Subject: Air supply for our laser cutters

We sell laser cutters to small metal shops. Most of them have no air that is dry and strong enough for cutting, so we want to deliver the air supply with the cutter. Please design a tank-mounted screw air compressor with a refrigerated dryer and line filters, as one machine. We expect to take 600 a year.

A cutter uses 0.9 m³/min of free air at 16 bar, often for a whole shift, with pauses between sheets. We need at least 280 litres of storage and a pressure dew point of 5 °C or lower, in halls at 5 to 35 °C. The compressor itself should run 20,000 hours before overhaul.

Customers have 230 V three-phase, 60 Hz, fused at 80 A. Their hose screws into a 3/4 NPT female thread behind a shut-off valve, which must stand a 200 N downward pull. The dryer's condensate line is G1/4.

The machine travels in our van and goes through 900 mm doors. Without its supply cable it may be 2,100 mm long and 1,750 mm high, and weigh 550 kg dry. Our truck's forks are 140 × 50 mm and open to 1,100 mm over their outsides.

Every pressure vessel must pass 24 bar, and safety valves must open by 17.6 bar. Doors open only with a key. Opening one, or pressing the stop button, must stop every motor, and nothing may restart by itself. Oil and filters must be changed without taking panels off.

The maker has sheet, plate, welding, machining, moulding and coating shops, and buys castings, forgings, pressings, springs, rubber, and electrical and refrigeration parts from the usual suppliers.

## Design

**What a shift of cutting asks for**

The cutter takes 0.9 m³/min for hours, so the compressor must run without rest. I aim for 1.1 m³/min, which leaves something for drains and wear. The other load cases are 16 bar in service, 24 bar on test, full motor torque, and 200 N on the outlet valve.

A two-stage piston machine reaches 16 bar easily, but it runs hot, pulses, and normally needs pauses. An oil-injected screw runs continuously, and the oil carries off the heat. An inverter matches its speed to the cutter.

**The tank is the frame**

A vertical 280 litre tank of Ø500 needs 1.32 m of shell and 0.25 m of domes. With a safety valve on top that is 1.68 m, which leaves 70 mm for legs and drain under the height limit. The machinery would also need its own base. A horizontal tank carries everything and saves that frame's weight.

The receiver is Ø500 with a 1,490 mm shell and 5 mm wall in P355. Shell, heads and skirts hold 281 + 31 + 9 = 321 litres. Hoop stress is 1.6 × 245 / 5 = 78 MPa at 16 bar and 118 MPa on test.

Two box feet take the forks in pockets of 162 × 67 mm, 876 mm apart. Three 6 mm saddles carry a folded 4 mm deck. The drive's rubber mounts stand 124 and 117 mm from the nearest saddle, so the drive's bending moment in the deck is only about a third of what it would be at mid-span.

The cabinet stands on the right and the dryer on the left, away from the heat. The gap between them holds the receiver's pipes, the pre-filter and the receiver's safety valve.

**Rotors for 16 bar**

A five-lobed male rotor drives a six-fluted female one. Each pocket holds about 84 cm³, so the swept volume is 84 × 5 × 3,600 = 1.51 m³/min.

A belt would allow any speed ratio, but it pulls sideways on the rotor's overhanging end. I couple the motor directly at 3,600 rpm, inside a bell housing that centres both. The motor gives 40 N m × 377 rad/s = 15.1 kW.

The outlet opens when a pocket has shrunk to 19 cm³, a ratio of 4.4, while the pressure ratio is 17. With an exponent of 1.2 the work is (1.7 + 17/4.4 − 1) × 101 kPa × 0.0252 m³/s, about 12 kW. The rest is there for friction and oil.

The flanks run with a 0.10 mm gap. In an aluminium housing, 70 K of warming would spread the 66 mm centres 0.05 mm more than the steel rotors grow. Grey iron grows nearly with them.

Roller bearings take the radial load. Separate angular-contact pairs stand radially free and take the thrust. I estimate 2.3 kN on the male pair: (23 / (0.57 × 2.3))³ million turns at 3,600 rpm is 25,000 h. Shims set the outlet gap to 0.06 mm.

**Keeping oil in the machine**

Air and oil enter a Ø219 vessel, where a baffle spins out most of the oil and an element under the lid catches the mist. At 24 bar the lid is pushed up with 61 kN, or 7.6 kN for each of eight M12 bolts.

Vessel pressure returns the oil, so I need no pump, but some pressure must always remain. A minimum pressure valve holds back the air until 4 bar: 125 N of spring on a Ø20 seat. Its check poppet also keeps receiver air from flowing back when the vessel is vented.

One milled block joins thermostat and oil filter. Cold oil bypasses the cooler, which keeps water from condensing in it. A spring valve stops the oil from flooding the rotors at rest.

**Heat out, water out**

Nearly all shaft power becomes heat, so I buy a combined oil cooler and aftercooler rated at 15 kW. In a side wall it would blow at whatever stands beside the machine. Under the roof it blows upward, with foam strips leading the air out. The roof must therefore stay uncovered.

Receiver air passes the pre-filter, the dryer and the fine filter. The dryer's heat exchanger is rated at 1.5 m³/min. Outside pipes are 20 × 2 steel tube with cutting-ring fittings, which can be undone for service.

**Stopping the motors**

The inverter and controls sit behind the left door in their own bay, with a filtered air inlet and a fan. Stop button and door switches lie in both channels of a safety relay. It removes the inverter's torque and drops the contactor that feeds bay fan, cooler fan and dryer. Only the reset key on the touchscreen re-arms it. Both doors have keyed hook locks.

**Making 600 a year**

Panels, deck and brackets are laser cut and folded; the saddles are only cut. Press tools for so many different sheets would hardly be used at this volume. Bends have an inside radius equal to the sheet thickness, and screws find self-clinching nuts where no spanner reaches.

Rotor housing, outlet casing and bell are sand cast with 1.5° draft and mostly 3 mm of machining stock. Rotors are turned, milled and ground from C45. Sockets are turned and welded in. Motor, coupling, bearings, inverter, cooler, fans, filters, ball, safety and solenoid valves, hoses and refrigeration units are bought.

**Order of assembly**

1. Weld receiver, feet, saddles and deck; test at 24 bar; paint.
2. Build the rotors into their housing, set the outlet gap, and add bell, motor and intake valve.
3. Fit the receiver's inlet pipe. Wire the electrical bay on the bench, then erect the left wall, whose hole passes over that pipe, and the bay.
4. Lower the drive onto its mounts. Add oil vessel, right wall, cooler and hoses, then roof, doors and rear panel.
5. Fit the riser pipe, the pre-filter and the short pipe to the dryer. Build, braze and charge the dryer, slide it onto that pipe and bolt it down.
6. Fit the fine filter, the last two pipes and the outlet; fill with oil; test earth, insulation and stop circuit; run.

**Check against the brief**

- Air, 0.9 m³/min at 16 bar: to be tested. It needs 60 % of the swept volume.
- Storage, 280 litres: met, 321.
- Dew point, 5 °C in a 35 °C hall: to be tested.
- Cooling in halls at 5 to 35 °C: not shown yet. The inverter's 500 W alone warms the bay fan's 160 m³/h by about 10 K, and the filter cuts that flow. Bay and oil temperatures must be worked out for 35 °C, then tested, as must a cold start at 5 °C.
- 20,000 hours: to be tested. The calculated 25,000 h rests on my thrust estimate and covers only the male thrust pair. The lives of the female pair and the four roller bearings must be worked out from the rotor loads before release.
- 24 bar: to be tested on every vessel. Calculated hoop stress is 118 MPa in the receiver's shell and 50 MPa in the oil vessel's. The bought cooler, line filters and dryer exchanger are rated for 20 bar, so their suppliers must confirm the 24 bar test.
- Safety valves: to be tested. Both are set to 17.0 bar, because 17.6 would leave nothing for the spread of their setting, and each needs a certificate that it opens by 17.6. A spread of 3 % then ends at 17.0 × 1.03 = 17.5 bar. It begins at 16.5, so the controller unloads the compressor before the oil vessel reaches that. Its transmitter sits behind the separator and the minimum pressure valve, so I set its limit to 16.5 bar less the loss measured across a used separator element and that valve. Whether the 0.5 bar left above the cutter's 16 covers the losses in separator, minimum pressure valve, cooler, dryer and filters must be worked out from the suppliers' figures and tested, with used elements too; if it doesn't, the parts that lose most must be replaced by larger ones. Each safety valve's 2 m³/min is above the swept volume.
- Supply: about 55 A expected from the 80 A fuse; to be tested.
- Threads: met, 3/4 NPT and G1/4.
- 200 N on the outlet: met. The 5 mm bracket sees 15.5 N m / 375 mm³ = 41 MPa. A 90 mm strip of deck, less its bolt holes, would see 200 N × 103 mm / 184 mm³ = 112 MPa, still under half of yield.
- Size: met. It is 1,849 mm long over the head plug (limit 2,100), 737 mm deep from stop button to supply gland (doors 900), and 1,560 mm high over the door locks (limit 1,750).
- Mass, 550 kg: estimated at 440 to 490 kg; to be weighed.
- Forks: met. They span 1,016 mm over their outsides, of 1,100 possible, and their 140 × 50 mm fits the pockets.
- Keys and restart: met by the locks and the circuit, and tested on each machine.
- Stopping every motor: missed in one detail. Drive, dryer and the separate fans stop, but the small fans built into the inverter keep their supply. A contactor for 80 A, like the fuse, dropped by the same safety relay, must go into the inverter's supply before release. The device rail has only 39 mm left, too little for it, so its wiring and heat must be checked in the 73 mm beside the inverter, and how long the inverter's capacitors keep the fans turning must be timed. The model doesn't have this contactor yet.
- Service without removing panels: possible on paper, but tight, so to be tested on the first machine. The intake filter's axis is 427 mm behind the door face, and its cover must lift 88 mm with 105 mm free under the fan. The oil separator element must lift 145 mm, with 149 mm free under the fan's guard. Before that, the scavenge fitting's dip tube must be drawn 156 mm up out of the lid, which it can be in front of the fan shroud.

I accept three weak spots. The early outlet opening lets air flow back into each pocket, which costs power. Replacing the shaft seal or coupling spider means removing the rear panel and drawing the drive out backward. The supply cable needs room behind the machine for its bend.

design.py (build123d, millimetres) builds the pieces and their assembly, and ends with product, the parts list, where each made piece names the folder of its shop programs. Its other words: bodies: what moves as one, the first standing still; joins: how the copies of a body hold; joints: a tree, each at 0 in the pose drawn; stops: copies that meet at the end of a range; couples: gears, screws, belts and cables; springs: their two ends; cables: drawn only; order: each copy with the way it comes from, and how far; show: about six seconds of the product at work; yearly: how many are made in a year; spec: the ratings, loads, sizes and flows of such a product; drives: what moves each axis; tools: tool points with their payload; harnesses: wires and cables with their ends, holds and runs, cut to length; fills: oil, gas, sand, potting or vacuum in a vessel, not drawn; tolerances: datums, sizes and fits that matter, by piece. Part 1 of 10:

FILE: design.py
"""Tank-mounted screw air compressor with refrigerated dryer: 15 kW, 16 bar, 1.1 m3/min."""
import math
from functools import cache
from typing import NamedTuple

from build123d import *


X, Y, Z = Vector(1, 0, 0), Vector(0, 1, 0), Vector(0, 0, 1)
ORIGIN = (0, 0, 0)
CUT = Mode.SUBTRACT

# ---- Threads: major diameter and pitch
G18, G14, G12, G34 = 9.73, 13.16, 20.96, 26.44  # ISO 228 pipe threads; those without a bonded seal are made up with thread sealant
NPT34, UNF34 = 26.67, 19.05  # 3/4 NPT air outlet, 3/4-16 UNF filter nipple
PITCH = {G18: 0.907, G14: 1.337, G12: 1.814, G34: 1.814, NPT34: 1.814, UNF34: 1.588,
         4: 0.7, 5: 0.8, 6: 1, 8: 1.25, 10: 1.5, 12: 1.75, 16: 1.5, 20: 1.5, 25: 1.5, 30: 1.5, 32: 1.5, 36: 1.5}
TAP_DRILL = {G18: 8.8, G14: 11.8, G12: 19.1, G34: 24.6, UNF34: 17.5, 5: 4.2, 6: 5, 8: 6.8, 10: 8.5, 12: 10.2, 30: 28.5, 36: 34.5}
CLEAR = {3: 3.4, 4: 4.5, 5: 5.5, 6: 6.6, 8: 9, 10: 11, 12: 13.5}  # ISO 273 clearance holes
CLINCH = {4: (5.4, 7.9, 2), 5: (6.4, 8.7, 2), 6: (8.7, 11, 4), 8: (10.5, 12.7, 5.5)}  # self-clinching nuts: shank, body, height
SPANNER = {3: 5.5, 4: 7, 5: 8, 6: 10, 8: 13, 10: 16, 12: 18}
FLANGED = {8: (13, 18, 8), 10: (15, 22, 10), 12: (16, 26, 12)}  # DIN 6921 bolts and DIN 6923 nuts: spanner, flange, height
PANEL_STUD, LUG_T, EYE_T, WASHER_T = 5, 1, 2, 0.7  # self-clinching studs; the lugs, rope eyes and toothed washers on them
SPOT_FACE = {8: 16, 10: 18, 12: 36, G18: 18, G14: 22, G34: 40}
BONDED_SEAL, SEAL_T = {G12: 28.6, G34: 35, 30: 39, 36: 46}, 2.5  # outside diameter by thread; thickness

# ---- Receiver, feet and deck
TANK_R, TANK_WALL = 250, 5
TANK_X, TANK_Z = -15, 352
SHELL_L, HEAD_SKIRT = 1490, 25
BACKING_W, BACKING_T, BACKING_D = 25, 3, 2 * (TANK_R - TANK_WALL) - 0.2  # strip under each girth seam
GIRTH_CAP, DRAIN_CAP, FILLET_BEAD, FOOT_BEAD, STITCH_L = (12, 2.5), (6, 1.5), 8, 10, 35  # weld beads: width and height of the caps
APEX = SHELL_L / 2 + HEAD_SKIRT + TANK_R / 2
KNUCKLE = 0.34  # of the radius, in the 2:1 heads
PIPE_X = -321  # plane of the air pipes, the safety valve and the deck's windows
PORT_Y, PORT_Z = 202, 535  # faces of the inlet and outlet sockets
SOCKET = {G14: (22, 18), G12: (29, 25), G34: (38, 32)}  # weld sockets: outside, spigot
SOCKET_HOLE = {thread: spigot + 0.5 for thread, (_, spigot) in SOCKET.items()}
HEAD_SOCKET_L, VALVE_SOCKET_L, SHORT_SOCKET_L, AIR_SOCKET_L, PORT_THREAD = 47, 45, 21, 57, 17
DRAIN_X, DRAIN_Z, DRAIN_D, DRAIN_BORE, DRAIN_BEND, DRAIN_L = -714, 47, 26.9, 18.9, 38, 121
TANK_GAUGE_X, TANK_GAUGE_RISE, GAUGE_STEM = -160, 20, 34  # at the rear, degrees above the axis
FOOT_X, FOOT_W, FOOT_L, FOOT_H, FOOT_T, FOOT_SEAT = 438, 215, 490, 110, 3, 186
FORK_W, FORK_H, FORK_SILL = 162, 67, 9  # fork pocket
TIE_Y, TIE_H, TIE_T = 184, 75, 4
SADDLE_XS, SADDLE_T, SADDLE_TOP, SADDLE_TIP = (-707, 28, 707), 6, 274, 180
DECK_L, DECK_W, DECK_H, DECK_T, DECK_Z = 1650, 700, 40, 4, 650
DECK_WINDOW_W, DECK_WINDOWS = 200, ((-254, 122), (0, 200), (254, 122))  # middle and length along y
RECEIVER_PLATE_T = 1

# ---- Cabinet; heights count from the deck
SHEET, LINING_T, RATING_PLATE_T = 1.5, 12, 0.5
LINING_SIZE, LINING_X = (540, 800), 460
CAB_LEFT, CAB_RIGHT, CAB_FRONT, CAB_BACK, CAB_H = -158, 810, -345, 345, 905
FRAME_Y, POST_W, LIP = -320, 45, 35
DOOR_SEAM, DOOR_GAP, DOOR_DEEP, DOOR_SWING = 160, 2, 20, 108
HINGE_INSET, HINGE_ZS, POST_BAR = 10, (30, 820), (40, 830, 5)  # the bar spreads the hinges' load along their post
FINGER_X, FINGER_Z, CATCH_XS, SWITCH_XS = 55, 830, (-100, 165), (-170, 300)  # x counts from the doors' seam
LOW_CATCH_X, LOW_CATCH_Z, CATCH_BRACKET, CATCH_PILOT = 70, 18, (70, 22, 30), 2.7
LOCK_XS, LOCK_Y, LOCK_BARREL, LOCK_FLATS, LOCK_L, LOCK_HEAD = (-18, 115), -298, 22, 20, 18, (28, 4.5)  # quarter-turn locks in the roof
HOOK_R, HOOK_T, KEEPER_T, KEEPER_H, KEEPER_EYE = 43, 3, 3, 22, (10, 9)  # their hook cams, and the staples on the doors
STAY_REACHES = (130, 90), (455, 160)  # from each door's hinges to the studs of its rope, on the door and on the roof
STAY_SWING, ROOF_LIP, LUG_L = 105, 20, 22
RECESS_W, RECESS_H, RECESS_Z, RECESS_DEEP, RECESS_R = 230, 275, 609.5, 20, 15
PANEL_Y = CAB_FRONT + RECESS_DEEP
HMI_W, HMI_H, HMI_Z, HMI_BODY = 163, 102, 641, (150, 90)
SCREEN_W, SCREEN_H = 95, 54
STOP_Z, STOP_DISC_T, STOP_TRAVEL = 532, 0.5, 5
VENT_W, VENT_H, VENT_PITCH = 8, 60, (18, 72)
BAY_X, BAY_Y, BAY_H, BAY_T = 180, -100, 772, 2  # electrical bay
INVERTER_SIZE, INVERTER_HOLES, INVERTER_Z = (210, 330, 190), (180, 314), 280
INVERTER_PITCH, INVERTER_WAYS, INVERTER_SOCKETS = 18, ((-60, -6, 65), 108), ((45, 85), 160)  # in its top: x of earth, input and output, or of the two plugs; depth
DIN_X, DIN_Z, DIN_L = 7, 640, 320  # EN 60715 rail 35 x 7.5
SUPPLY_X, SUPPLY_Z, MOTOR_CABLE_X, MOTOR_CABLE_Z = -80, 520, 150, 515  # cable entries
POWER_GLAND = GLAND_D, GLAND_THREAD, GLAND_H, GLAND_FLATS, POWER_CABLE = 32, 11, 35, 36, 25  # for 4 x 25 mm2
MOTOR_CABLE, DRYER_CABLE, FIELD_CABLE = 21, 8, 6.3  # across their jackets
EMC_GLAND, FIELD_GLAND = (*POWER_GLAND[:4], MOTOR_CABLE), (12, 8, 22, 15, FIELD_CABLE)
FIELD_Y, FIELD_TOP, FIELD_PITCH = -297, 700, 27  # one gland for each cable to the machine, beside its terminals
SMALL_GLAND, GLAND_NUT_T = (16, 8, 25, 19, DRYER_CABLE), 5.5  # for the dryer's lead
ISOLATOR_Y, ISOLATOR_BOX, ISOLATOR_PLATE, ISOLATOR_HOLES = 70, (230, 125, 110), (66, 5), 48  # in the left wall, ahead of the pre-filter
ISOLATOR_SWITCH, ISOLATOR_PITCH, ISOLATOR_LID, BOX_WALL = (60, 72, 93), 18, 9, 3  # three poles and an earth terminal
EARTH_BAR_X, EARTH_BAR_Z, EARTH_WAYS, EARTH_PITCH, EARTH_BAR_W = -138, 455, 9, 15, 10
DRYER_LEAD_XS, DRYER_LEAD_Y = (115, -625), -275
DUCT_SIZE, DUCT_X, DUCT_ZS, DUCT_T, DUCT_PITCH = (125, 25, 40), 82, (730, 550), 1.5, 12.5  # wiring ducts over and under the devices
SIDE_DUCT_SIZE, SIDE_DUCT_Y, SIDE_DUCT_Z, DUCT_SCREW_INSET = (250, 40, 30), -180, 610, 20  # and beside the terminal strips
TOP_DUCT_GAPS, LOWER_DUCT_GAPS = ((-1, -60, 20), (-1, 35, 52), (1, 20, 36)), ((1, -60, 12), (1, 35, 52))  # fingers broken out: side, from, to
SIDE_DUCT_GAPS = ((1, -112, 125), (-1, -125, -95), (-1, 45, 75))
STRIP_Y, STRIP_Z, STRIP_RAIL_L = -243, 620, 260  # rail of the terminal strips, on the side of the bay
TIE_MOUNT, TIE_SLOT, TIE_HOLE, STUD_MOUNT_H = (10, 14, 6), (5.4, 2), 6.4, 15  # saddles for cable ties: along the cable, across, height
CLIP_EYE, CLIP_T, STUD_COLLAR = (12, 0, 5.5), 1.6, 0.8  # where a cable lies in its clip, from the fixing hole
DOOR_SEAL = (20, 760, 7)
BAY_MOUTH, SILL_H, LINTEL_H = (CAB_LEFT + POST_W + 1, BAY_X - POST_W - 1), 75, 25  # between the posts of the electrical bay
BAY_SEAL, BAY_SEAL_XS, BAY_SEAL_ZS = (15, 23.8), (-134, 150), (55, 768)  # foam strip, as the shut door squeezes it from 32; its outline
BAY_FILTER_Z, BAY_FILTER_SIZE, BAY_FILTER_CUT, BAY_MAT_T = 170, (204, 5, 18), 177, 12  # air inlet of the bay: width, height over the wall, depth
FAN_LEAD_AT, FAN_LEAD_HOLE = (110, -118), 12  # in the lid of the bay
LOOM_Y, LOOM_Z, LOOM_TIE_XS = -243, 564, (-35, -10)  # the door's loom lies on a bar under the controller
LOOM_BAR, LID_TIE_XS, LID_TIE_Y = (216, 16, 4), (0, 105), -255  # and hangs under the lid of the bay
HEADERS = {5.08: (15, 8), 3.81: (11, 6)}  # sockets of pluggable terminals by pitch: height, depth
CONTROLLER_SOCKETS = {"power": (-52, 5.08, 2), "outputs": (-18, 5.08, 6), "sensors": (26, 3.81, 6), "link": (56, 3.81, 4)}  # x, pitch, poles

# ---- Devices along the rail, from the left: width, height, depth, nose, shoulder, poles
END_STOP, TERMINAL = (9.5, 45, 30, 20, 25, 0), (16, 60, 60, 42, 45, 1)
MAIN_BREAKER, CONTROL_BREAKER = (53.4, 85, 68, 45, 44, 3), (35.6, 85, 68, 45, 44, 2)
CONTACTOR, POWER_SUPPLY, SAFETY_RELAY = (27, 56, 56, 35, 44, 3), (40, 125, 113, 110, 100, 4), (22.5, 100, 115, 80, 95, 4)
EARTH_TERMINAL, ENTRY_Z, FRONT_ENTRY_Z = (8, 48, 40, 30, 32, 1), 28, 60  # heights of the wire entries over the plate
RAIL_ROW = [END_STOP, EARTH_TERMINAL, *[TERMINAL] * 3, CONTROL_BREAKER, MAIN_BREAKER, *[CONTACTOR] * 2, POWER_SUPPLY, SAFETY_RELAY, END_STOP]
RAIL_COPIES = ["End stop-1", "Earth terminal-1", "Terminal-3", "Terminal-2", "Terminal-1", "Control breaker-1", "Main breaker-1",
               "Stop contactor-1", "Fan contactor-1", "Power supply-1", "Safety relay-1", "End stop-2"]
TAP_ENTRY = (TERMINAL[0] / 2, TERMINAL[3] / 2, FRONT_ENTRY_Z)  # each terminal has a third clamp for a tap

# ---- Terminal strips: the net of each way. Plug-in bridges join ways of one net
WAY_W, END_PLATE_T, STRIP_SIZE, WAY_Z = 5.2, 2, (48, 30, 24, 26), 20
FAN_WAYS = "L1S L1S L1S L2S L2S L2S PE FAN1 FAN2 PE".split()
CONTROL_WAYS = ("STOP_A STOP_B DOOR_A DOOR_B DOOR_A DOOR_B S12 S22 +24V +24V +24V +24V 0V 0V LOAD 0V VENT 0V "
                "P_FEED P_IN SCREEN T1 T2 T3 SCREEN PE").split()
LEAD_WAYS = "L1S L2S PE".split()
DRYER_WAYS = "PE L1D L2D PE L1D PE L2D COOL COOL COMP L2D PE L1D L1S L2S PE".split()

# ---- Cooler and its fan
COOLER_X, COOLER_Z, COOLER_L, COOLER_W, COOLER_H, HEADER_W = 480, 810, 530, 450, 65, 45
HEADER_X = (COOLER_L - HEADER_W) / 2
AIR_PORT_Y, AIR_PORT_Z, OIL_PORT_YS = -185, 22, (-60, 185)
RAIL_Y, RAIL_W, RAIL_H, RAIL_T = 248, 50, 30, 2
SHROUD_H, SHROUD_GAP, FAN_D = 110, 8, 350  # the gap to the headers keeps the hoses off the shroud
SEAL_STRIP = (450, 25, 40)  # four of them, squeezed by 29%, lead the hot air through the roof
BLADE_ANGLE, BAY_BLADE_ANGLE = 24, 32
GUARD_WIRE, GUARD_PITCH = 2.5, 8  # ISO 13857: slots under 6 at 10 or more from the blades

# ---- Drive
DRIVE_Y, MOTOR_X = 115, 330
MOTOR_AXIS, MOTOR_L, MOTOR_D = 132, 425, 258  # IEC 132M B35
MOTOR_FLANGE, MOTOR_SPIGOT, MOTOR_CIRCLE, MOTOR_FLANGE_T = 300, 230, 265, 14
MOTOR_FEET = [(x, z) for x in (-108, 108) for z in (-89, -267)]
TERMINAL_BOX, MOTOR_EYE, MOTOR_EARTH_BOSS = (0, 188, -135), (0, 135, -250), (-117, 0, -40)  # middles of their top faces
BOX_GLAND_X, BOX_FLOOR, BOX_COVER, MOTOR_STUDS = -34, 66, (24, 72, 3), (34, 54, 24)  # its cover: middle, width, thickness; its studs: x, depth, pitch
MOUNT_D, MOUNT_H, BRACKET_T = 50, 30, 5
DRIVE_Z = DECK_Z + MOUNT_H + BRACKET_T + MOTOR_AXIS
MOTOR_PLATE_X, MOTOR_MOUNT_Y, AIR_MOUNT_Y = 152, 162, 140
BELL_D, BELL_L, BELL_WALL = 298, 171, 16
BELL_REGISTER = MOTOR_SPIGOT + 0.04  # the middle of H8
HUB_L, HUB_GAP = 45, 24  # jaw coupling 38

# ---- Air end; x counts from the inlet end of the rotor bores, y and z from the male axis
MALE_LOBES, FEMALE_LOBES, CENTRES = 5, 6, 66
MALE_PITCH_R = CENTRES * MALE_LOBES / (MALE_LOBES + FEMALE_LOBES)
FEMALE_PITCH_R = CENTRES - MALE_PITCH_R
LOBE_H, ROOT_H = 16, 2  # the generating rack above and below its pitch line
ROUND_FLANK, STEEP_FLANK = (19, 12), (12, 8)  # widths of each flank: at the pitch line, of its crown
MALE_LEAD, BORE_L = 150, 105
FLANK_GAP, TIP_GAP, INLET_GAP, OUTLET_GAP = 0.05, 0.12, 0.14, 0.06
MALE_TIP, FEMALE_TIP = 2 * (MALE_PITCH_R + LOBE_H - FLANK_GAP), 2 * (FEMALE_PITCH_R + ROOT_H - FLANK_GAP)
MALE_BORE, FEMALE_BORE = MALE_TIP + 2 * TIP_GAP, FEMALE_TIP + 2 * TIP_GAP
MALE_BEARING, FEMALE_BEARING = (30, 62, 16), (25, 52, 15)  # NU206 and 7206; NU205 and 7205
MALE_NUT, FEMALE_NUT = (MALE_BEARING[0], 45), (FEMALE_BEARING[0], 38)  # KM6 and KM5: thread, outside
TIGHT = 0.014  # seats of the bearings, the seal sleeve and the hub: the middle of m5
BORE_POSITION, JOURNAL_POSITION = 0.03, 0.015  # tolerance zones of the bored holes about a rotor's axis, and of its ground rounds
FLANK_LIMIT = 0.015  # plus or minus on all of a lobe, flanks and crest, from the journals: profile, lead and pitch together
DOWEL_POSITION, DEPTH_LIMIT, LOBE_LIMIT = 0.03, 0.03, 0.02  # zone of the dowel holes; plus or minus on the bores' depth and the lobes' length
SHOULDER = 4  # behind an outer ring
THRUST_RELIEF = 0.5  # by which the bore is wider and longer than the thrust pair, so that the roller bearing takes all radial load
SEAT_LEAD, SEAL_LEAD = (0.8, 0.8), (2 * math.tan(math.radians(30)), 2)  # lead-ins for bearings and for O-rings: width, length
ROTOR_NECK, INLET_NECK, OUTLET_NECK = 7, 7.4, 7.2  # by which the rotors' necks, and their holes in the end walls, exceed the journals
ROTOR_AXES = ((0, MALE_BORE, MALE_BEARING), (-CENTRES, FEMALE_BORE, FEMALE_BEARING))
END_WALL, INLET_FACE, OUTLET_FACE, COVER_T, CASE_FLANGE = 14, -34, 167, 18, 14
DRIVE_END_D, DRIVE_END_X, KEY_X, KEY_L = 28, -101, -77, 40
SEAL_SEAT, SEAL_SLEEVE, DRIVE_SHOULDER = (45, 11), (32, 20), INLET_FACE - 2  # diameter, length; the hub is pressed home on the sleeve
PULLER_CIRCLE, PULLER_THREAD, PULLER_DEEP = 42, 8, 20  # two tapped holes in that hub, reached through the bell's mouth
RING_FLOAT = 0.25  # end play of the inlet bearings' outer rings, so that the bell's flange always shuts
SHIM_T, SHIM_PLAY, COVER_SHIMS = 0.5, 0.2, (50, 42)  # shims are chosen at assembly; bores of those under the cover
TAB_WASHER_T, ROTOR_END, TAB_SLOT = 1.25, OUTLET_FACE + 10, (6, 3, 16)  # slot: width, depth, length
MIDDLE = -CENTRES / 2
FLANGE_SIZE, BLOCK_SIZE = (196, 148, 24), (146, 92, 14)  # width, height, corner
OUTLET_FLANGE_T, COVER_RECESS, COVER_EDGE = 18, 12, 1.5
DRAFT, STOCK, BLEND, CORE_EDGE, CAST_WALL = 1.5, 3, 3, 2.5, 9  # sand castings: degrees, machining stock, fillets
RIDGE_STOCK = STOCK + 1  # where the parting crosses a machined face
CORNER_BOLTS = [(MIDDLE + y, z) for y in (-78, 78) for z in (-56, 56)]
CASING_BOLTS = CORNER_BOLTS + [(MIDDLE, 63), (3, -63)]
COVER_BOLTS = [(MIDDLE + y, z) for y in (-61, 61) for z in (-34, 34)]
DOWELS, DOWEL_PRESS, DOWEL_SLIDE = [(55, -30), (-121, 24)], 7.98, 8.03
CASE_SEAL_R, COVER_SEAL_R, JOINT_CORD = 52, 35.5, 2.5  # O-rings that run round both rotor axes
INLET_CLOSES, INLET_HUBS, INLET_DEEP = (265, 250), (28, 22), 8  # axial inlet port, male and female: degrees from the mesh, inner radius
OUTLET_TONGUE = [(-30, -7), (-35, -18), (-42, -18), (-46, -7)]  # it covers the line of contact, behind which the next suction pocket opens
OUTLET_PORT = [(-25, -7), *OUTLET_TONGUE, (-57, -19), (-41, -31), (-19, -24)]  # its lower edges open each pocket of 84 cm3 when it has shrunk to 19
OUTLET_PORT_R, OUTLET_PORT_DEEP, OUTLET_THROAT, OUTLET_THROAT_D = 2.2, 8, (BORE_L, -39, -30), 16
INTAKE_PAD, INTAKE_FLANGE, INTAKE_BOLTS, INTAKE_BORE = (36, -33, 88), 116, 94, 76
NECK_FOOT, NECK_CHEEK, PAD_CORNER = 20, 26, 5
DISCHARGE_PORT, DISCHARGE_Y, INJECTION_PORT, SCAVENGE_PORT = (146, -82, -67), -37, (60, -136, 0), (36, -94, 52)
ADAPTOR_L, ADAPTOR_NECK, ADAPTOR_HEX, ADAPTOR_HEX_L = 78, 32, 36, 22  # its hexagon stands clear of the flanges, where a spanner can swing
OIL_GALLERY, GALLERY_DEEP, OIL_GROOVE = -110, 64, (6, 2)  # to the bearings at both ends; width and depth
AIR_FOOT_X, AIR_FOOT_Z = 55, -95
BELL_MOUTH, BELL_FLANGE_T, BELL_RECESS, EYE_BOSS = INLET_FACE - BELL_L, 18, 6, (-155, 0, 124)
BELL_NOSE, BELL_THROAT, SHAFT_HOLE, SCREW_SEAT_R = -END_WALL - FEMALE_BEARING[2], 216, 36, 7
SHAFT_CORE = SHAFT_HOLE - 2 * STOCK
INTAKE_H, DISC_STROKE, PISTON_STROKE = 130, 14, 8
INTAKE_FOOT_T, INTAKE_THROAT, INTAKE_LID_CIRCLE, INTAKE_LID_T, DISC_T = 12, 44, 98, 10, 6
DISC_D, DISC_RIM = INTAKE_BORE - 4, 4  # the air that squeezes past the rim pulls the disc down with 8 N
INTAKE_PORT, DISC_LAND = 38, 41  # 2.5 bar under the piston lift the disc off this seat, against full suction
ROD_GAP, SPRING_FACE = 1, 28  # the piston's rod ends short, so that the disc seats
INTAKE_SEAT, SOLENOID_RIB_Y = INTAKE_H - DISC_STROKE - DISC_T, -INTAKE_FLANGE / 2 - STOCK
CYLINDER_D, CYLINDER_END, CYLINDER_ROOF, CYLINDER_PLUG, STEM_D = 25, 12, 70, 30, 8
CYLINDER_TOP, CYLINDER_MOUTH, PLUG_FACE = CYLINDER_ROOF + 6, CYLINDER_END + 19, 50
INTAKE_SEAL, LID_SEAL = (81, 2.5), (172, 4)  # O-rings: bore, cord
DISC_SEAL, POPPET_SEAL = 49, 20  # rubber seats, vulcanised into their grooves: diameter of the bead
SEAT_GROOVE, SEAT_SUNK, SEAT_BEAD = (3, 2), 0.8, (1.8, 0.6, 0.4)  # width and depth; room beside the bead; its root, crest and height over the face
CLEANER_D, CLEANER_H, CLEANER_WALL, CLEANER_FLOOR, CLEANER_NECK = 160, 130, 3, 40, 56  # the intake filter is low, so that its cover lifts off under the fan
PAPER_D, PAPER_BORE, PLEATS, END_CAP_T, END_CAP_SQUEEZE = 130, 80, 60, 8, 1
PAPER_ENDS = CLEANER_FLOOR + END_CAP_T - END_CAP_SQUEEZE, CLEANER_H - CLEANER_WALL - END_CAP_T + END_CAP_SQUEEZE
COIL_H, COIL_BORE, COIL_THREAD, COIL_LEAD = 30, 10, 7, (28, 0, 42)  # solenoid coils: the last is where the cable enters the plug

# ---- Oil vessel, minimum pressure valve and filter head; heights count from the deck
VESSEL_X, VESSEL_Y, VESSEL_R, VESSEL_WALL = 440, -200, 109.5, 5  # tube DN200
VESSEL_SEAM, VESSEL_TOP, VESSEL_SKIRT, VESSEL_FLANGE_T = 140, 490, 15, 30
OIL_LITRES = 8  # the first fill reaches the filler; with 2.7 in cooler, filter and hoses it stands in the glass, 80 over the outlet
LID_D, LID_T, LID_CIRCLE, VESSEL_MOUTH, ELEMENT_FLANGE, ELEMENT_FLANGE_T = 240, 18, 210, 130, 168, 1.5
LID_RECESS, LID_RECESS_DEEP = LID_SEAL[0] + 2 * LID_SEAL[1], 3.2  # the O-ring lies in it round the separator's flange
ELEMENT_FACES = [(side * ELEMENT_FLANGE_T - LID_RECESS_DEEP) / 2 for side in (-1, 1)]
ELEMENT_GASKET = (164, 150, 1)  # one on each face of that flange, squeezed by 15%
VESSEL_FOOT_R, VESSEL_FOOT_ANGLES = 143, (90, 210, 330)
VESSEL_PORTS = [(thread, X.rotate(Axis.Z, angle), z) for thread, angle, z in (  # all on the wet side of the separator
    (G34, 0, 430), (G34, 230, 337), (G34, 230, 247), (G12, 180, 167), (G12, 325, 440), (G14, 0, 360))]  # inlet, filler, glass, oil outlet, safety valve, gauge
GAUGE_ELBOW = (15, 20, 18)  # rise, arm, width
MPV_H, MPV_SEAT, MPV_PORT_Z, MPV_LIFT = 60, 14, 26, 9
MPV_SEAL, MPV_BOLTS, MPV_SCREW_L = (22, 2.5), (54, 44), 70  # four screws draw the valve down on an O-ring
MPV_BLOCK, MPV_THROAT, MPV_ROOM, MPV_THREAD = (70, 60), 16, 30, 36
MPV_PISTON, MPV_CAP_SPIGOT, MPV_CAP_HEX, POPPET_T = 20, 14.5, 46, 5  # the piston is as wide as the seat's seal, so receiver air can't lift it
POPPET_H, POPPET_ROOM, CAP_VENT = 27, 42, 2
DRAIN_DROP, DRAIN_ARM, DRAIN_EXTENSION = 20, 27, 40  # the oil drain reaches the service door
BAFFLE_D, BAFFLE_H, BAFFLE_T, VANE_ANGLE = 150, 135, 2, -20
OIL_HEAD_SIZE, OIL_HEAD_Y, OIL_HEAD_Z = (100, 150, 70), -210, 440
OIL_HEAD_REACH, OIL_STOP_L = 60, 50  # from the partition to the ports, which leaves 22 round the filter for a wrench
OIL_IN_Y, OIL_COOLER_Y, OIL_BACK_Y, OIL_FILTER_Y, THERMOSTAT_SEAT = -51, -39, 5, 29, 66
OIL_WAY, COOLER_PORT, OIL_BYPASS = 12, 10, 11
SPOOL_BORE, SPOOL_PLAY, SPOOL_STROKE, SPOKE = 22, 0.05, 10, 3  # the wax moves the spool between 70 and 85 C
SPOOL_SLEEVE, WAX_ELEMENT, WAX_PIN = (19.5, 30, 50), (10.8, 12, 57), (4, 36)  # bore or diameter, and depths under the head's face when cold

# ---- Dryer; x and y count from its middle, heights from the deck
DRYER_X, DRYER_Y, DRYER_W, DRYER_L, DRYER_H, DRYER_T = -655.5, -115, 325, 460, 752, 1
PLINTH_H, PLINTH_T, PLINTH_RIM, DRYER_LIP = 120, 2, 33, 28
SIDE_W, SIDE_H, SIDE_Z, SIDE_DEEP, SIDE_BEVEL, SIDE_HEM = 450, 625, 430.5, 30, 18, 14
SIDE_SCREW_Y, SIDE_SCREW_ZS = (SIDE_W - SIDE_BEVEL) / 2, (238, 640)
GRILLE_N, GRILLE_HOLE, GRILLE_PITCH, GRILLE_Z = 13, (14, 20), (24, 28), 322
PULL_Y, PULL_Z, PULL_W, PULL_H = -108, 406, 82, 128
FASCIA_X, FASCIA_Z, FASCIA_W, FASCIA_H, FASCIA_DEEP = -62.5, 572.5, 121, 279, 22
GAUGE_Z, THERMOSTAT_Z, ROCKER_Z = 658, 568, 492
SLOT_X, SLOT_PITCH, SLOT_W, SLOT_L, SLOT_STEP, SLOT_TOP, SLOT_BOTTOM = 57, 10.25, 4.5, 50, 62, 371, 165
CONDENSER_X, CONDENSER_W, CONDENSER_H, DRYER_FAN_D, DRYER_FAN_Z = 75, 320, 390, 230, 325
CONDENSER_FACE, CONDENSER_T = DRYER_W / 2 - 4, 2
CONDENSER_SEAL = (20, 33.3)  # foam strip on its face flanges, as the cover squeezes it from 45
POT_X, POT_Y = -72, -100  # refrigerant compressor
DRYER_RAIL_X, DRYER_RAIL_Z, DRYER_RAIL_L = -75, 365, 135  # terminal strip behind the front, under the fascia
AUTO_DRAIN_X, AUTO_DRAIN_Y, CONDENSATE_Z = -20, 180, 200  # the drain under the exchanger, and its outlet in the rear wall
BULKHEAD_D, BULKHEAD_FLATS, BULKHEAD_HEAD, BULKHEAD_THREAD, BULKHEAD_L = 20, 24, 8, 14, 30
DRYER_IN, DRYER_OUT, STUB_L = (100, 700), (20, 679), 7  # air ports in the rear wall
POT_OUT, POT_IN = (-42, -120, 335), (-102, -80, 335)  # mouths of the refrigerant stubs
CONDENSER_IN, CONDENSER_OUT = (140, -120, 525), (140, 60, 525)
EVAPORATOR_IN, EVAPORATOR_OUT = (90, 112, 600), (-30, 112, 600)
HOT_GAS_TUBE, SUCTION_TUBE = (8, 6, 24), (10, 8, 30)  # outside, bore, bend radius
HOT_GAS_Z, SUCTION_Z, CAPILLARY_Z, CAPILLARY_TURNS, CAPILLARY_D = 575, 655, 650, 6.5, 2.5
BRANCH_D, BRANCH_BORE, CUP, CUP_PLAY = 8, 6, 8, 0.1  # solder ends of the branches; depth and play of every brazed cup
TEE_STOP, TEE_WALL, TAIL_L, CONNECTOR_L = 6, 1, 66, 24  # from a tee's middle to the floors of its cups; straight tube under each tee

# ---- Pipes and hoses
TUBE_D, TUBE_BORE, TUBE_BEND = 20, 16, 40  # ISO 8434-1 size 20S, nuts M30 x 2
ELBOW_ARM, ELBOW_SEAT, UNION_SEAT, STUD_L = 28, 34, 20, 13
KINK_Z = 1290
FILTER_HALF, BOWL_END = 45, -262
FINE_ELBOW = (-443, 290, 1133)
OUTLET_X, OUTLET_H, OUTLET_SOCKET = -750, 50, (35, 50, 9)  # the outlet, behind the dryer; its socket: outside, length, overhang
OUTLET_BRACKET_SIZE, OUTLET_BOLT = (50, 90, 80), (28, 32)  # foot, width, height
HOSE = {G12: (20, 12, 27, 25), G34: (28, 19, 32, 36)}  # outside, bore, spanner, radius of a bent stem
SWIVEL_L, FERRULE_L, HOSE_SEAT = 28, 30, 7
BALL_VALVE = {G14: (44, 16, 6), G12: (56, 24, 10), G34: (76, 34, 18)}  # length, spanner, bore


# ======== Features ========

def at(point, way=Z, x=None):
    """A place at point whose z points along way."""
    return Location(Plane(origin=point, x_dir=x, z_dir=way))


def facing(point, way, x=None):
    """A sketch plane at point whose normal is way."""
    return Plane(origin=point, x_dir=x, z_dir=way)


def spot(place, x=0, y=0, z=0):
    """Where a point of a placed piece lies."""
    return (place * Pos(x, y, z)).position


def corners(w, h):
    return [(sx * w / 2, sy * h / 2) for sx in (-1, 1) for sy in (-1, 1)]


def ring_of(d, count, start=0):
    turns = [math.radians(start + 360 * k / count) for k in range(count)]
    return [(d / 2 * math.cos(a), d / 2 * math.sin(a)) for a in turns]


def behind(places, grip):
    """Places of the nuts for screws that pass through grip."""
    return [p * Pos(0, 0, -grip) * Rot(180, 0, 0) for p in places]


def block(x0, x1, y0, y1, z0, z1, mode=Mode.ADD):
    with Locations(((x0 + x1) / 2, (y0 + y1) / 2, (z0 + z1) / 2)):
        Box(abs(x1 - x0), abs(y1 - y0), abs(z1 - z0), mode=mode)


def rod(d, start, way, length, mode=Mode.ADD):
    with Locations(at(start, way)):
        Cylinder(d / 2, length, align=(Align.CENTER, Align.CENTER, Align.MIN), mode=mode)


def bore(d, start, way, length):
    rod(d, start, way, length, CUT)


class Drilling(NamedTuple):
    """Like holes that run from their places along -z; depth is that of the full diameter."""
    places: list
    d: float
    depth: float
    thread: float = 0
    thread_depth: float = 0
    point: float = 140
    reamed: bool = False

    @property
    def tip(self):
        return self.depth + self.d / 2 / math.tan(math.radians(self.point / 2))


def tapping(places, thread, depth, drilled=None, point=140):
    return Drilling(places, TAP_DRILL[thread], drilled or depth + math.ceil(2.5 * PITCH[thread]), thread, depth, point)


def passage(d, start, end):
    """A slanted hole, begun one diameter before the face."""
    way = Vector(start) - Vector(end)
    return Drilling([at(Vector(start) + way.normalized() * d, way)], d, way.length + d, point=118)


def within(home, places, grip=0):
    """Where screws or fittings enter the piece that stands at home."""
    return [home.inverse() * p * Pos(0, 0, -grip) for p in places]


def holes(table):
    for hole in table:
        mouth = [(hole.d / 2, -hole.thread_depth), (hole.thread / 2, -hole.thread_depth), (hole.thread / 2, 0)] if hole.thread else [(hole.d / 2, 0)]
        with BuildPart(mode=Mode.PRIVATE) as room:
            turned([(0, 0), (0, -hole.tip), (hole.d / 2, -hole.depth), *mouth])
        add([place * room.part for place in hole.places], mode=CUT)


def drill(screws, d, depth, home):
    """Holes under the heads of screws, in the piece that stands at home."""
    with Locations(*[home.inverse() * p for p in screws]):
        Cylinder(d / 2, depth, align=(Align.CENTER, Align.CENTER, Align.MAX), mode=CUT)


def slab(plane, w, h, r, depth, mode=Mode.ADD, centres=((0, 0),)):
    """Rectangles with corners of radius r, extruded."""
    with BuildSketch(plane) as outline:
        with Locations(*centres):
            if r:
                RectangleRounded(w, h, r)
            else:
                Rectangle(w, h)
    extrude(outline.sketch, depth, dir=plane.z_dir, mode=mode)


def prism(plane, points, depth, r=0, mode=Mode.ADD):
    with BuildSketch(plane) as outline:
        Polygon(*points, align=None)
        if r:
            fillet(outline.vertices(), r)
    extrude(outline.sketch, depth, dir=plane.z_dir, mode=mode)


def turned(points, start=ORIGIN, way=Z, mode=Mode.ADD):
    """A profile of (radius, height) revolved about way."""
    radial = facing(start, way).x_dir
    with BuildSketch(facing(start, radial.cross(way), radial)) as profile:
        Polygon(*points, align=None)
    revolve(profile.sketch.faces(), Axis(start, way), mode=mode)


def sleeve(outside, inside, z0, z1, mode=Mode.ADD):
    turned([(inside / 2, z0), (outside / 2, z0), (outside / 2, z1), (inside / 2, z1)], mode=mode)


def groove_size(cord):
    """Width and depth of a face groove that squeezes an O-ring by a fifth."""
    return 1.36 * cord, 0.8 * cord


def groove_radius(ring):
    """The middle of the groove; the O-ring lies against its outer wall."""
    inside, cord = ring
    return inside / 2 + cord - groove_size(cord)[0] / 2


def face_groove(ring, face, way):
    """The groove of an O-ring in the face at that height; way is 1 where the metal lies above it."""
    middle, (wide, deep) = 2 * groove_radius(ring), groove_size(ring[1])
    sleeve(middle + wide, middle - wide, *sorted((face, face + way * deep)), CUT)


def seat_groove(d, way):
    """The groove of a rubber seat in the face at z = 0; way is 1 where the metal lies above it."""
    wide, deep = SEAT_GROOVE
    sleeve(d + wide, d - wide, *sorted((0, way * deep)), CUT)


def lean(height):
    return height * math.tan(math.radians(DRAFT))


def boss(d, top, way, length):
    """A cast boss that widens by the draft from its top along way."""
    turned([(0, 0), (d / 2, 0), (d / 2 + lean(length), length), (0, length)], top, way)


def pad(plane, w, h, r, height):
    """A cast pad that stands on plane and narrows by the draft."""
    with BuildSketch(plane) as outline:
        RectangleRounded(w, h, r)
    extrude(outline.sketch, height, taper=DRAFT)


def blend(part, r=BLEND):
    """Fillets where the last feature meets the casting."""
    fillet(part.edges(Select.NEW), r)


def face_off(point, way):
    """Machines away what stands beyond the plane through point."""
    split(bisect_by=facing(point, way), keep=Keep.BOTTOM)


def seat(d, start, way, depth, lead=SEAT_LEAD):
    """A bored seat with its lead-in."""
    turned([(0, 0), (d / 2 + lead[0], 0), (d / 2, lead[1]), (d / 2, depth), (0, depth)], start, way, CUT)


def hexagon(flats, start, way, length):
    """A hexagon with chamfered corners."""
    r, edge = flats / 2, min(0.06 * flats, length / 3)
    with BuildPart(mode=Mode.PRIVATE) as bar:
        with BuildSketch():
            RegularPolygon(r, 6, major_radius=False)
        extrude(amount=length)
        turned([(0, 0), (0.97 * r, 0), (1.17 * r, edge), (1.17 * r, length - edge), (0.97 * r, length), (0, length)], mode=Mode.INTERSECT)
    add(at(start, way) * bar.part)


def fold(plane, path, t, width):
    """Bent sheet: path is one of its faces, the metal lies to its left, the inside radius is t."""
    near = [Vector(p) for p in path]
    ways = [(b - a).normalized() for a, b in zip(near, near[1:])]
    left = [Vector(-w.Y, w.X) for w in ways]
    far = [p + (a + b) * (t / (1 + a.dot(b))) for p, a, b in zip(near, left[:1] + left, left + left[-1:])]
    with BuildSketch(plane) as section:
        Polygon(*near, *far[::-1], align=None)
        for p, q, a, b in zip(near[1:], far[1:], ways, ways[1:]):
            outer, inner = (p, q) if a.cross(b).Z > 0 else (q, p)
            fillet(section.vertices().sort_by_distance(inner)[0], t)
            fillet(section.vertices().sort_by_distance(outer)[0], 2 * t)
    extrude(section.sketch, width, dir=plane.z_dir)


def fold_x(path, t, x0, x1):
    fold(Plane.YZ.offset(x0), path, t, x1 - x0)


def fold_y(path, t, y0, y1):
    fold(Plane.XZ.offset(-y1), path, t, y1 - y0)


def pan(plane, w, h, t, sides, bottom, top):
    """A tray with closed corners: its outer face lies on plane, its four flanges rise along the normal."""
    x, y, z, o = plane.x_dir, plane.y_dir, plane.z_dir, plane.origin
    fold(facing(o + y * (h / 2 - 2 * t), -y, x), [(-w / 2, sides), (-w / 2, 0), (w / 2, 0), (w / 2, sides)], t, h - 4 * t)
    fold(facing(o - x * (w / 2 - 2 * t), x, y), [(-h / 2, bottom), (-h / 2, 0), (h / 2, 0), (h / 2, top)], t, w - 4 * t)
    walls = plane.offset(2 * t)
    slab(walls, t, h, 0, sides - 2 * t, centres=[((t - w) / 2, 0), ((w - t) / 2, 0)])
    for side, high in ((-1, bottom), (1, top)):
        slab(walls, w - 2 * t - 0.4, t, 0, high - 2 * t, centres=[(0, side * (h - t) / 2)])


def vents(plane, columns, rows):
    grid = [p.position for p in GridLocations(*VENT_PITCH, columns, rows).local_locations]
    slab(plane, VENT_W, VENT_H, 0, SHEET, CUT, grid)


def tube(points, outside, inside, bend):
    """A bent tube through the corner points, with its origin at the first."""
    path = [Vector(p) - Vector(points[0]) for p in points]
    with BuildPart() as part:
        with BuildLine() as line:
            if len(path) > 2:
                FilletPolyline(*path, radius=bend)
            else:
                Line(*path)
        with BuildSketch(facing(ORIGIN, path[1])):
            Circle(outside / 2)
            Circle(inside / 2, mode=CUT)
        sweep(path=line.wire())
    return part.part


def in_row(place, count, pitch):
    """Places at an even pitch along x, with place as their middle."""
    return [place * Pos(pitch * (k - (count - 1) / 2), 0) for k in range(count)]


def side_by_side(rail, widths):
    """Where each device of a row begins that is centred on its rail."""
    return [rail * Pos(sum(widths[:k]) - sum(widths) / 2, 0) for k in range(len(widths))]


def strip_width(nets):
    return len(nets) * WAY_W + END_PLATE_T


def under_tank(y):
    return TANK_Z - math.sqrt(TANK_R ** 2 - y ** 2)


# ======== Places ========

TANK = Pos(TANK_X, 0, TANK_Z)
DECK = Pos(0, 0, DECK_Z)
DRYER = DECK * Pos(DRYER_X, DRYER_Y)
BOTH_WAYS = [Rot(0, 0, 0), Rot(0, 0, 180)]
GIRTH_SEAMS = [TANK * at(way * SHELL_L / 2, way) for way in (-X, X)]
TIE_BARS = [turn * Pos(0, TIE_Y, under_tank(TIE_Y)) for turn in BOTH_WAYS]

STITCHES = [p * Pos(side * (FOOT_X - (FOOT_W + STITCH_L + FILLET_BEAD) / 2), 0) for p in TIE_BARS for side in (-1, 0, 1)]
AIR_SOCKETS = [Pos(PIPE_X, 0, PORT_Z) * turn * Pos(0, PORT_Y) for turn in BOTH_WAYS]
FEET = [Pos(-FOOT_X, 0), Pos(FOOT_X, 0)]
FOOT_CHEEKS = [p * Pos(side * (FOOT_W - FOOT_T) / 2, 0) for p in FEET for side in (-1, 1)]
FOOT_CAPS = [p * turn for turn in BOTH_WAYS for p in FEET]
FOOT_END = [(FOOT_T - FOOT_L / 2, 0), (FOOT_T - FOOT_L / 2, FOOT_H), (-FOOT_SEAT, under_tank(FOOT_SEAT))]
HEAD_SOCKET = TANK * at((0.29 - APEX, 0, 0), -X)  # its shoulder lies on the rim of the hole, below the crown
VALVE_SOCKET = Pos(PIPE_X, 0, TANK_Z + TANK_R)
GAUGE_SOCKET = Pos(TANK_GAUGE_X, 0, TANK_Z) * Rot(TANK_GAUGE_RISE, 0, 0) * at(Y * TANK_R, Y, -X)
TANK_GAUGE = GAUGE_SOCKET * Pos(0, 0, SHORT_SOCKET_L + GAUGE_STEM)
DRAIN_ELBOW = [(DRAIN_X, 0, TANK_Z - TANK_R), (DRAIN_X, 0, DRAIN_Z), (DRAIN_X - DRAIN_BEND - 2, 0, DRAIN_Z)]
DRAIN_PIPE = at(DRAIN_ELBOW[-1], -X)

PANEL = DECK * at((0, PANEL_Y, RECESS_Z), -Y, X)
CONTROLLER = DECK * at((0, PANEL_Y, HMI_Z), -Y, X)
STOP_DISC = DECK * at((0, PANEL_Y, STOP_Z), -Y, X)
STOP = STOP_DISC * Pos(0, 0, STOP_DISC_T)
TAG = STOP_DISC * Pos(11, -30, RECESS_DEEP + 1) * Rot(0, 0, -5)
LEFT_HINGES = [DECK * Pos(CAB_LEFT + HINGE_INSET, CAB_FRONT + HINGE_INSET, z) for z in HINGE_ZS]
RIGHT_HINGES = [DECK * Pos(CAB_RIGHT - HINGE_INSET, CAB_FRONT + HINGE_INSET, z) for z in HINGE_ZS]
WALL_XS = ((CAB_LEFT, 1), (CAB_RIGHT, -1))  # outer face, way in
POST_BARS = [DECK * at((x + way * (POST_W - 1 - POST_BAR[0] / 2), FRAME_Y + SHEET, sum(HINGE_ZS) / 2), Y, X) for x, way in WALL_XS]
TOP_CATCHES, DOOR_SWITCHES = ([DECK * at((DOOR_SEAM + x, FRAME_Y, CAB_H - 22), -Y, X) for x in xs] for xs in (CATCH_XS, SWITCH_XS))
SILL, CATCH_FOOT = CATCH_FEET = [DECK * Pos(DOOR_SEAM + side * LOW_CATCH_X, FRAME_Y) for side in (-1, 1)]
LOW_CATCHES = [p * at(Z * LOW_CATCH_Z, -Y, X) for p in CATCH_FEET]
LOCKS = [DECK * at((DOOR_SEAM + x, LOCK_Y, CAB_H), Z, -Y) for x in LOCK_XS]
HOOKS = [p * at(Z * -LOCK_L, -Z, X) for p in LOCKS]
KEEPERS = [p * at((LOCK_Y - CAB_FRONT - SHEET, 0, HOOK_T / 2), Y, -X) for p in HOOKS]
BAY_FILTER = DECK * at((CAB_LEFT, (FRAME_Y + BAY_Y) / 2, BAY_FILTER_Z), X, Y)
LID_GROMMET = DECK * Pos(*FAN_LEAD_AT, BAY_H + 2 * SHEET)
LOOM_SEAT = DECK * Pos(0, LOOM_Y, LOOM_Z)
CONTROLLER_PORTS = {name: (CONTROLLER * at((x, 19, -36), -Z, X), *size) for name, (x, *size) in CONTROLLER_SOCKETS.items()}
STOP_CLAMPS = [STOP * at((0, side * 19, -39), Y * side, X) for side in (1, -1)]
INVERTER = DECK * at((0, BAY_Y - BAY_T, INVERTER_Z), -Y, X)
(INVERTER_EARTH, INVERTER_INPUT, INVERTER_OUTPUT), (STO_SOCKET, LINK_SOCKET) = (
    [INVERTER * at((x, INVERTER_SIZE[1] / 2 - 18, z), Y, X) for x in xs] for xs, z in (INVERTER_WAYS, INVERTER_SOCKETS))
LINK_PORT, STO_PORT = (LINK_SOCKET, 3.81, 4), (STO_SOCKET, 3.81, 5)
DIN_RAIL = DECK * at((DIN_X, BAY_Y - BAY_T, DIN_Z), -Y, X)
ON_RAIL = side_by_side(DIN_RAIL, [device[0] for device in RAIL_ROW])
STRIP_RAIL = DECK * at((BAY_X - BAY_T, STRIP_Y, STRIP_Z), -X, -Z)
DRYER_RAIL = DRYER * at((DRYER_RAIL_X, DRYER_T + STUD_COLLAR - DRYER_L / 2, DRYER_RAIL_Z), Y, X)
ON_STRIP_RAIL, ON_DRYER_RAIL = (side_by_side(rail, [END_STOP[0], *map(strip_width, strips), END_STOP[0]])
                                for rail, strips in ((STRIP_RAIL, (FAN_WAYS, CONTROL_WAYS, LEAD_WAYS)), (DRYER_RAIL, [DRYER_WAYS])))
END_STOPS = [row[k] for row in (ON_RAIL, ON_STRIP_RAIL, ON_DRYER_RAIL) for k in (0, -1)]
SUPPLY_GLAND = DECK * at((SUPPLY_X, CAB_BACK - SHEET, SUPPLY_Z), Y)
ISOLATOR = DECK * at((CAB_LEFT, ISOLATOR_Y, SUPPLY_Z), -X, -Y)
ISOLATOR_GLANDS = [DECK * at(Vector(SUPPLY_X, ISOLATOR_Y, SUPPLY_Z) + way * (ISOLATOR_BOX[0] / 2), way) for way in (Y, -Y)]
ISOLATOR_CLAMPS = [DECK * at(Vector(SUPPLY_X, ISOLATOR_Y, SUPPLY_Z) + way * (ISOLATOR_SWITCH[0] / 2), way, -Z) for way in (Y, -Y)]
EARTH_BAR = DECK * at((EARTH_BAR_X, BAY_Y - BAY_T, EARTH_BAR_Z), -Y, X)
EARTH_ENTRIES = [EARTH_BAR * at((EARTH_BAR_W / 2, EARTH_PITCH * (k - EARTH_WAYS // 2), ENTRY_Z), X) for k in range(EARTH_WAYS)]
BAY_FAN = DECK * Pos(0, BAY_Y - 61, BAY_H + 2 * SHEET)
DECK_GROMMETS = [DECK * Pos(x, DRYER_LEAD_Y) for x in DRYER_LEAD_XS]
LEAD_GLAND = DECK_GROMMETS[1] * Pos(0, 0, PLINTH_H)
EARTH_STUDS = [  # partition, electrical door, dryer floor, service door, and three on the deck; each wire leaves along x
    DECK * at((-125, BAY_Y - BAY_T, 745), -Y, -Z), DECK * at((-70, CAB_FRONT + SHEET, 410), Y, Z), DRYER * at((-100, 70, PLINTH_H), Z, X),
    DECK * at((750, CAB_FRONT + SHEET, 380), Y, -Z), DECK * at((660, -220, 0), Z, -Y), DECK * at((330, -86, 0), Z, -X), DECK * at((680, -150, 0), Z, X),
]
DECK_EARTH = DECK * at((-95, -215, 0), Z, Y)
LEAD_STUDS = [DECK * at((x, 14 - DECK_W / 2, -DECK_T), -Z, Y) for x in range(-10, -511, -125)]
BAY_LEAD_CLIPS = [DECK * at((BAY_X - BAY_T, FIELD_Y + CLIP_EYE[0], z), -X, -Y) for z in range(485, 0, -130)]
DECK_LEAD_CLIPS = [p * Pos(0, 0, STUD_COLLAR) for p in LEAD_STUDS]
LEAD_CLIPS = BAY_LEAD_CLIPS + DECK_LEAD_CLIPS
SIGNAL_CLIPS = [DECK * at((x, -312, 0), Z, Y) for x in (370, 510, 660)] + [DECK * at((748, y, 0), Z, X) for y in (-200, -70)]
BAY_CLIPS = [DECK * at((BAY_X, -288, z), X, -Y) for z in (385, 245, 105)]
TOP_DUCT, LOWER_DUCT = (DECK * at((DUCT_X, BAY_Y - BAY_T, z), -Y, X) for z in DUCT_ZS)
SIDE_DUCT = DECK * at((BAY_X - BAY_T, SIDE_DUCT_Y, SIDE_DUCT_Z), -X, -Z)
FEED_GROMMET = DECK * at((SUPPLY_X, BAY_Y, SUPPLY_Z), Y)
BAY_MOTOR_GLAND = DECK * at((MOTOR_CABLE_X, BAY_Y, MOTOR_CABLE_Z), Y, X)
FIELD_GLANDS = [DECK * at((BAY_X, FIELD_Y, FIELD_TOP - k * FIELD_PITCH), X, Y) for k in range(7)]

COOLER = DECK * Pos(COOLER_X, 0, COOLER_Z)
RAILS = [DECK * Pos((CAB_LEFT + CAB_RIGHT) / 2, y, COOLER_Z - SHEET) for y in (-RAIL_Y, RAIL_Y)]
FAN = COOLER * Pos(0, 0, -SHROUD_H)
COOLER_SEALS = [COOLER * Rot(0, 0, a) * Pos(SEAL_STRIP[1] / 2, SEAL_STRIP[0] / 2, CAB_H - SHEET - COOLER_Z - SEAL_STRIP[2] / 2) for a in range(0, 360, 90)]

MOTOR = at((MOTOR_X, DRIVE_Y, DRIVE_Z), X, Y)
COUPLING = MOTOR * Pos(0, 0, 80 + HUB_GAP / 2)
AIR = Pos(MOTOR_X + BELL_L - INLET_FACE, DRIVE_Y, DRIVE_Z)
FEMALE = AIR * Pos(0, -CENTRES)
SET_SCREWS = [MOTOR * at((0, 38, 57), Y), AIR * Pos(KEY_X, 0, 33)]  # each on its key
PULLER_HOLES = [COUPLING * at((x, y, HUB_GAP / 2), -Z) for x, y in ring_of(PULLER_CIRCLE, 2)]
MOTOR_PLATE = DECK * Pos(MOTOR_PLATE_X, DRIVE_Y, MOUNT_H)
AIR_BRACKET = AIR * Pos(AIR_FOOT_X, -CENTRES / 2, -MOTOR_AXIS - BRACKET_T)
MOUNTS = [p * Pos(0, side * y, -MOUNT_H) for p, y in ((MOTOR_PLATE, MOTOR_MOUNT_Y), (AIR_BRACKET, AIR_MOUNT_Y)) for side in (-1, 1)]
MALE_ROLLERS, FEMALE_ROLLERS = ([p * at((x, 0, 0), X) for x in (-END_WALL - b, OUTLET_FACE - 3 * b)]
                                for p, b in ((AIR, MALE_BEARING[2]), (FEMALE, FEMALE_BEARING[2])))
MALE_THRUSTS, FEMALE_THRUSTS = ([p * at((OUTLET_FACE - b, 0, 0), way) for way in (-X, X)]
                                for p, b in ((AIR, MALE_BEARING[2]), (FEMALE, FEMALE_BEARING[2])))
INTAKE = AIR * Pos(INTAKE_PAD)
INTAKE_PISTON = INTAKE * Pos(0, 0, 26)
SOLENOID = INTAKE * at((0, -INTAKE_FLANGE / 2, 31), -Y, X)
LOAD_COIL = SOLENOID * at((0, 15, 36), Y, X)
CLEANER = INTAKE * Pos(0, 0, INTAKE_H + 20)
INTAKE_PLUG = INTAKE * at((0, 0, CYLINDER_END), -Z)
SCAVENGE_RETURN = AIR * at(SCAVENGE_PORT, -Y)
EYE_BOLTS = [AIR * Pos(EYE_BOSS), MOTOR * at(MOTOR_EYE, Y, Z)]
MOTOR_BOX = MOTOR * at(TERMINAL_BOX, Y, X)
MOTOR_GLAND = MOTOR_BOX * Pos(BOX_GLAND_X, 0)
MOTOR_BOARD = MOTOR_BOX * at((MOTOR_STUDS[0], 0, -MOTOR_STUDS[1]), Z, Y)
MOTOR_EARTH = MOTOR * at(MOTOR_EARTH_BOSS, -X, -Y)
GALLERY_ENDS = [AIR * at((x, OIL_GALLERY, 0), way) for x, way in ((INLET_FACE, -X), (BORE_L, X))]
CASE_JOINTS = [at((x, MIDDLE, 0), way, Y) for x, way in ((INLET_FACE, -X), (BORE_L, X))]
COVER_JOINT = at((OUTLET_FACE, MIDDLE, 0), -X, Y)
NUT_SEATS = [p * at((OUTLET_FACE, 0, 0), X, Z) for p in (AIR, FEMALE)]
PROBE = AIR * at((OUTLET_FACE, DISCHARGE_Y, DISCHARGE_PORT[2]), X)
DISCHARGE_ADAPTOR = AIR * at(DISCHARGE_PORT, -Y)

VESSEL = DECK * Pos(VESSEL_X, VESSEL_Y)
VESSEL_SOCKETS = [VESSEL * at(way * VESSEL_R + Z * z, way) for _, way, z in VESSEL_PORTS]
VESSEL_INLET, FILLER, SIGHT_GLASS, OIL_OUTLET, RELIEF_PORT, GAUGE_PORT = (p * Pos(0, 0, SHORT_SOCKET_L) for p in VESSEL_SOCKETS)
SUMP_ELBOW = at(spot(GAUGE_PORT), X, -Y)
SUMP_ELBOW_MOUTH = SUMP_ELBOW * at((GAUGE_ELBOW[1], 0, GAUGE_ELBOW[0]), X, Z)
SUMP_GAUGE = SUMP_ELBOW_MOUTH * Pos(0, 0, GAUGE_STEM)
VESSEL_DRAIN = VESSEL * at((0, 0, VESSEL_SEAM - VESSEL_SKIRT - VESSEL_R / 2 + 0.42), -Z)
SMALL_SOCKETS = [VESSEL_SOCKETS[3], VESSEL_DRAIN, VESSEL_SOCKETS[4]]
VESSEL_RING = VESSEL * Pos(0, 0, VESSEL_TOP)
LID = VESSEL_RING * Pos(0, 0, VESSEL_FLANGE_T)
MPV = LID_TOP = LID * Pos(0, 0, LID_T)
ON_SEAL = Pos(0, 0, SEAL_T)
MPV_TOP = MPV * Pos(0, 0, MPV_H)
POPPET = MPV * Pos(0, 0, MPV_SEAT)
CONTROL_AIR = LID_TOP * Pos(16, 42)
SCAVENGE = LID_TOP * Pos(0, -45)  # its dip tube draws out in front of the fan shroud; then the lid slides off
TRANSMITTER, MPV_OUTLET = (MPV * at(way * MPV_BLOCK[0] / 2 + Z * MPV_PORT_Z, way) for way in (-X, X))
SAFETY_VALVES = [VALVE_SOCKET * Pos(0, 0, VALVE_SOCKET_L), at(spot(RELIEF_PORT), Plane(RELIEF_PORT).z_dir, Z) * Rot(0, 0, 90)]
VALVE_TAG = SAFETY_VALVES[0] * at((18, 14, 18), -Y, X) * Rot(0, 0, 36)
VENT_VALVE = LID_TOP * Pos(-16, 45)
VENT_COIL = VENT_VALVE * at(Z * 26, Z, -X)
OIL_DRAIN = at(spot(VESSEL_DRAIN, z=SHORT_SOCKET_L), -Z, -Y)
OIL_DRAIN_EXTENSION = OIL_DRAIN * at((DRAIN_ARM, 0, DRAIN_DROP), X)
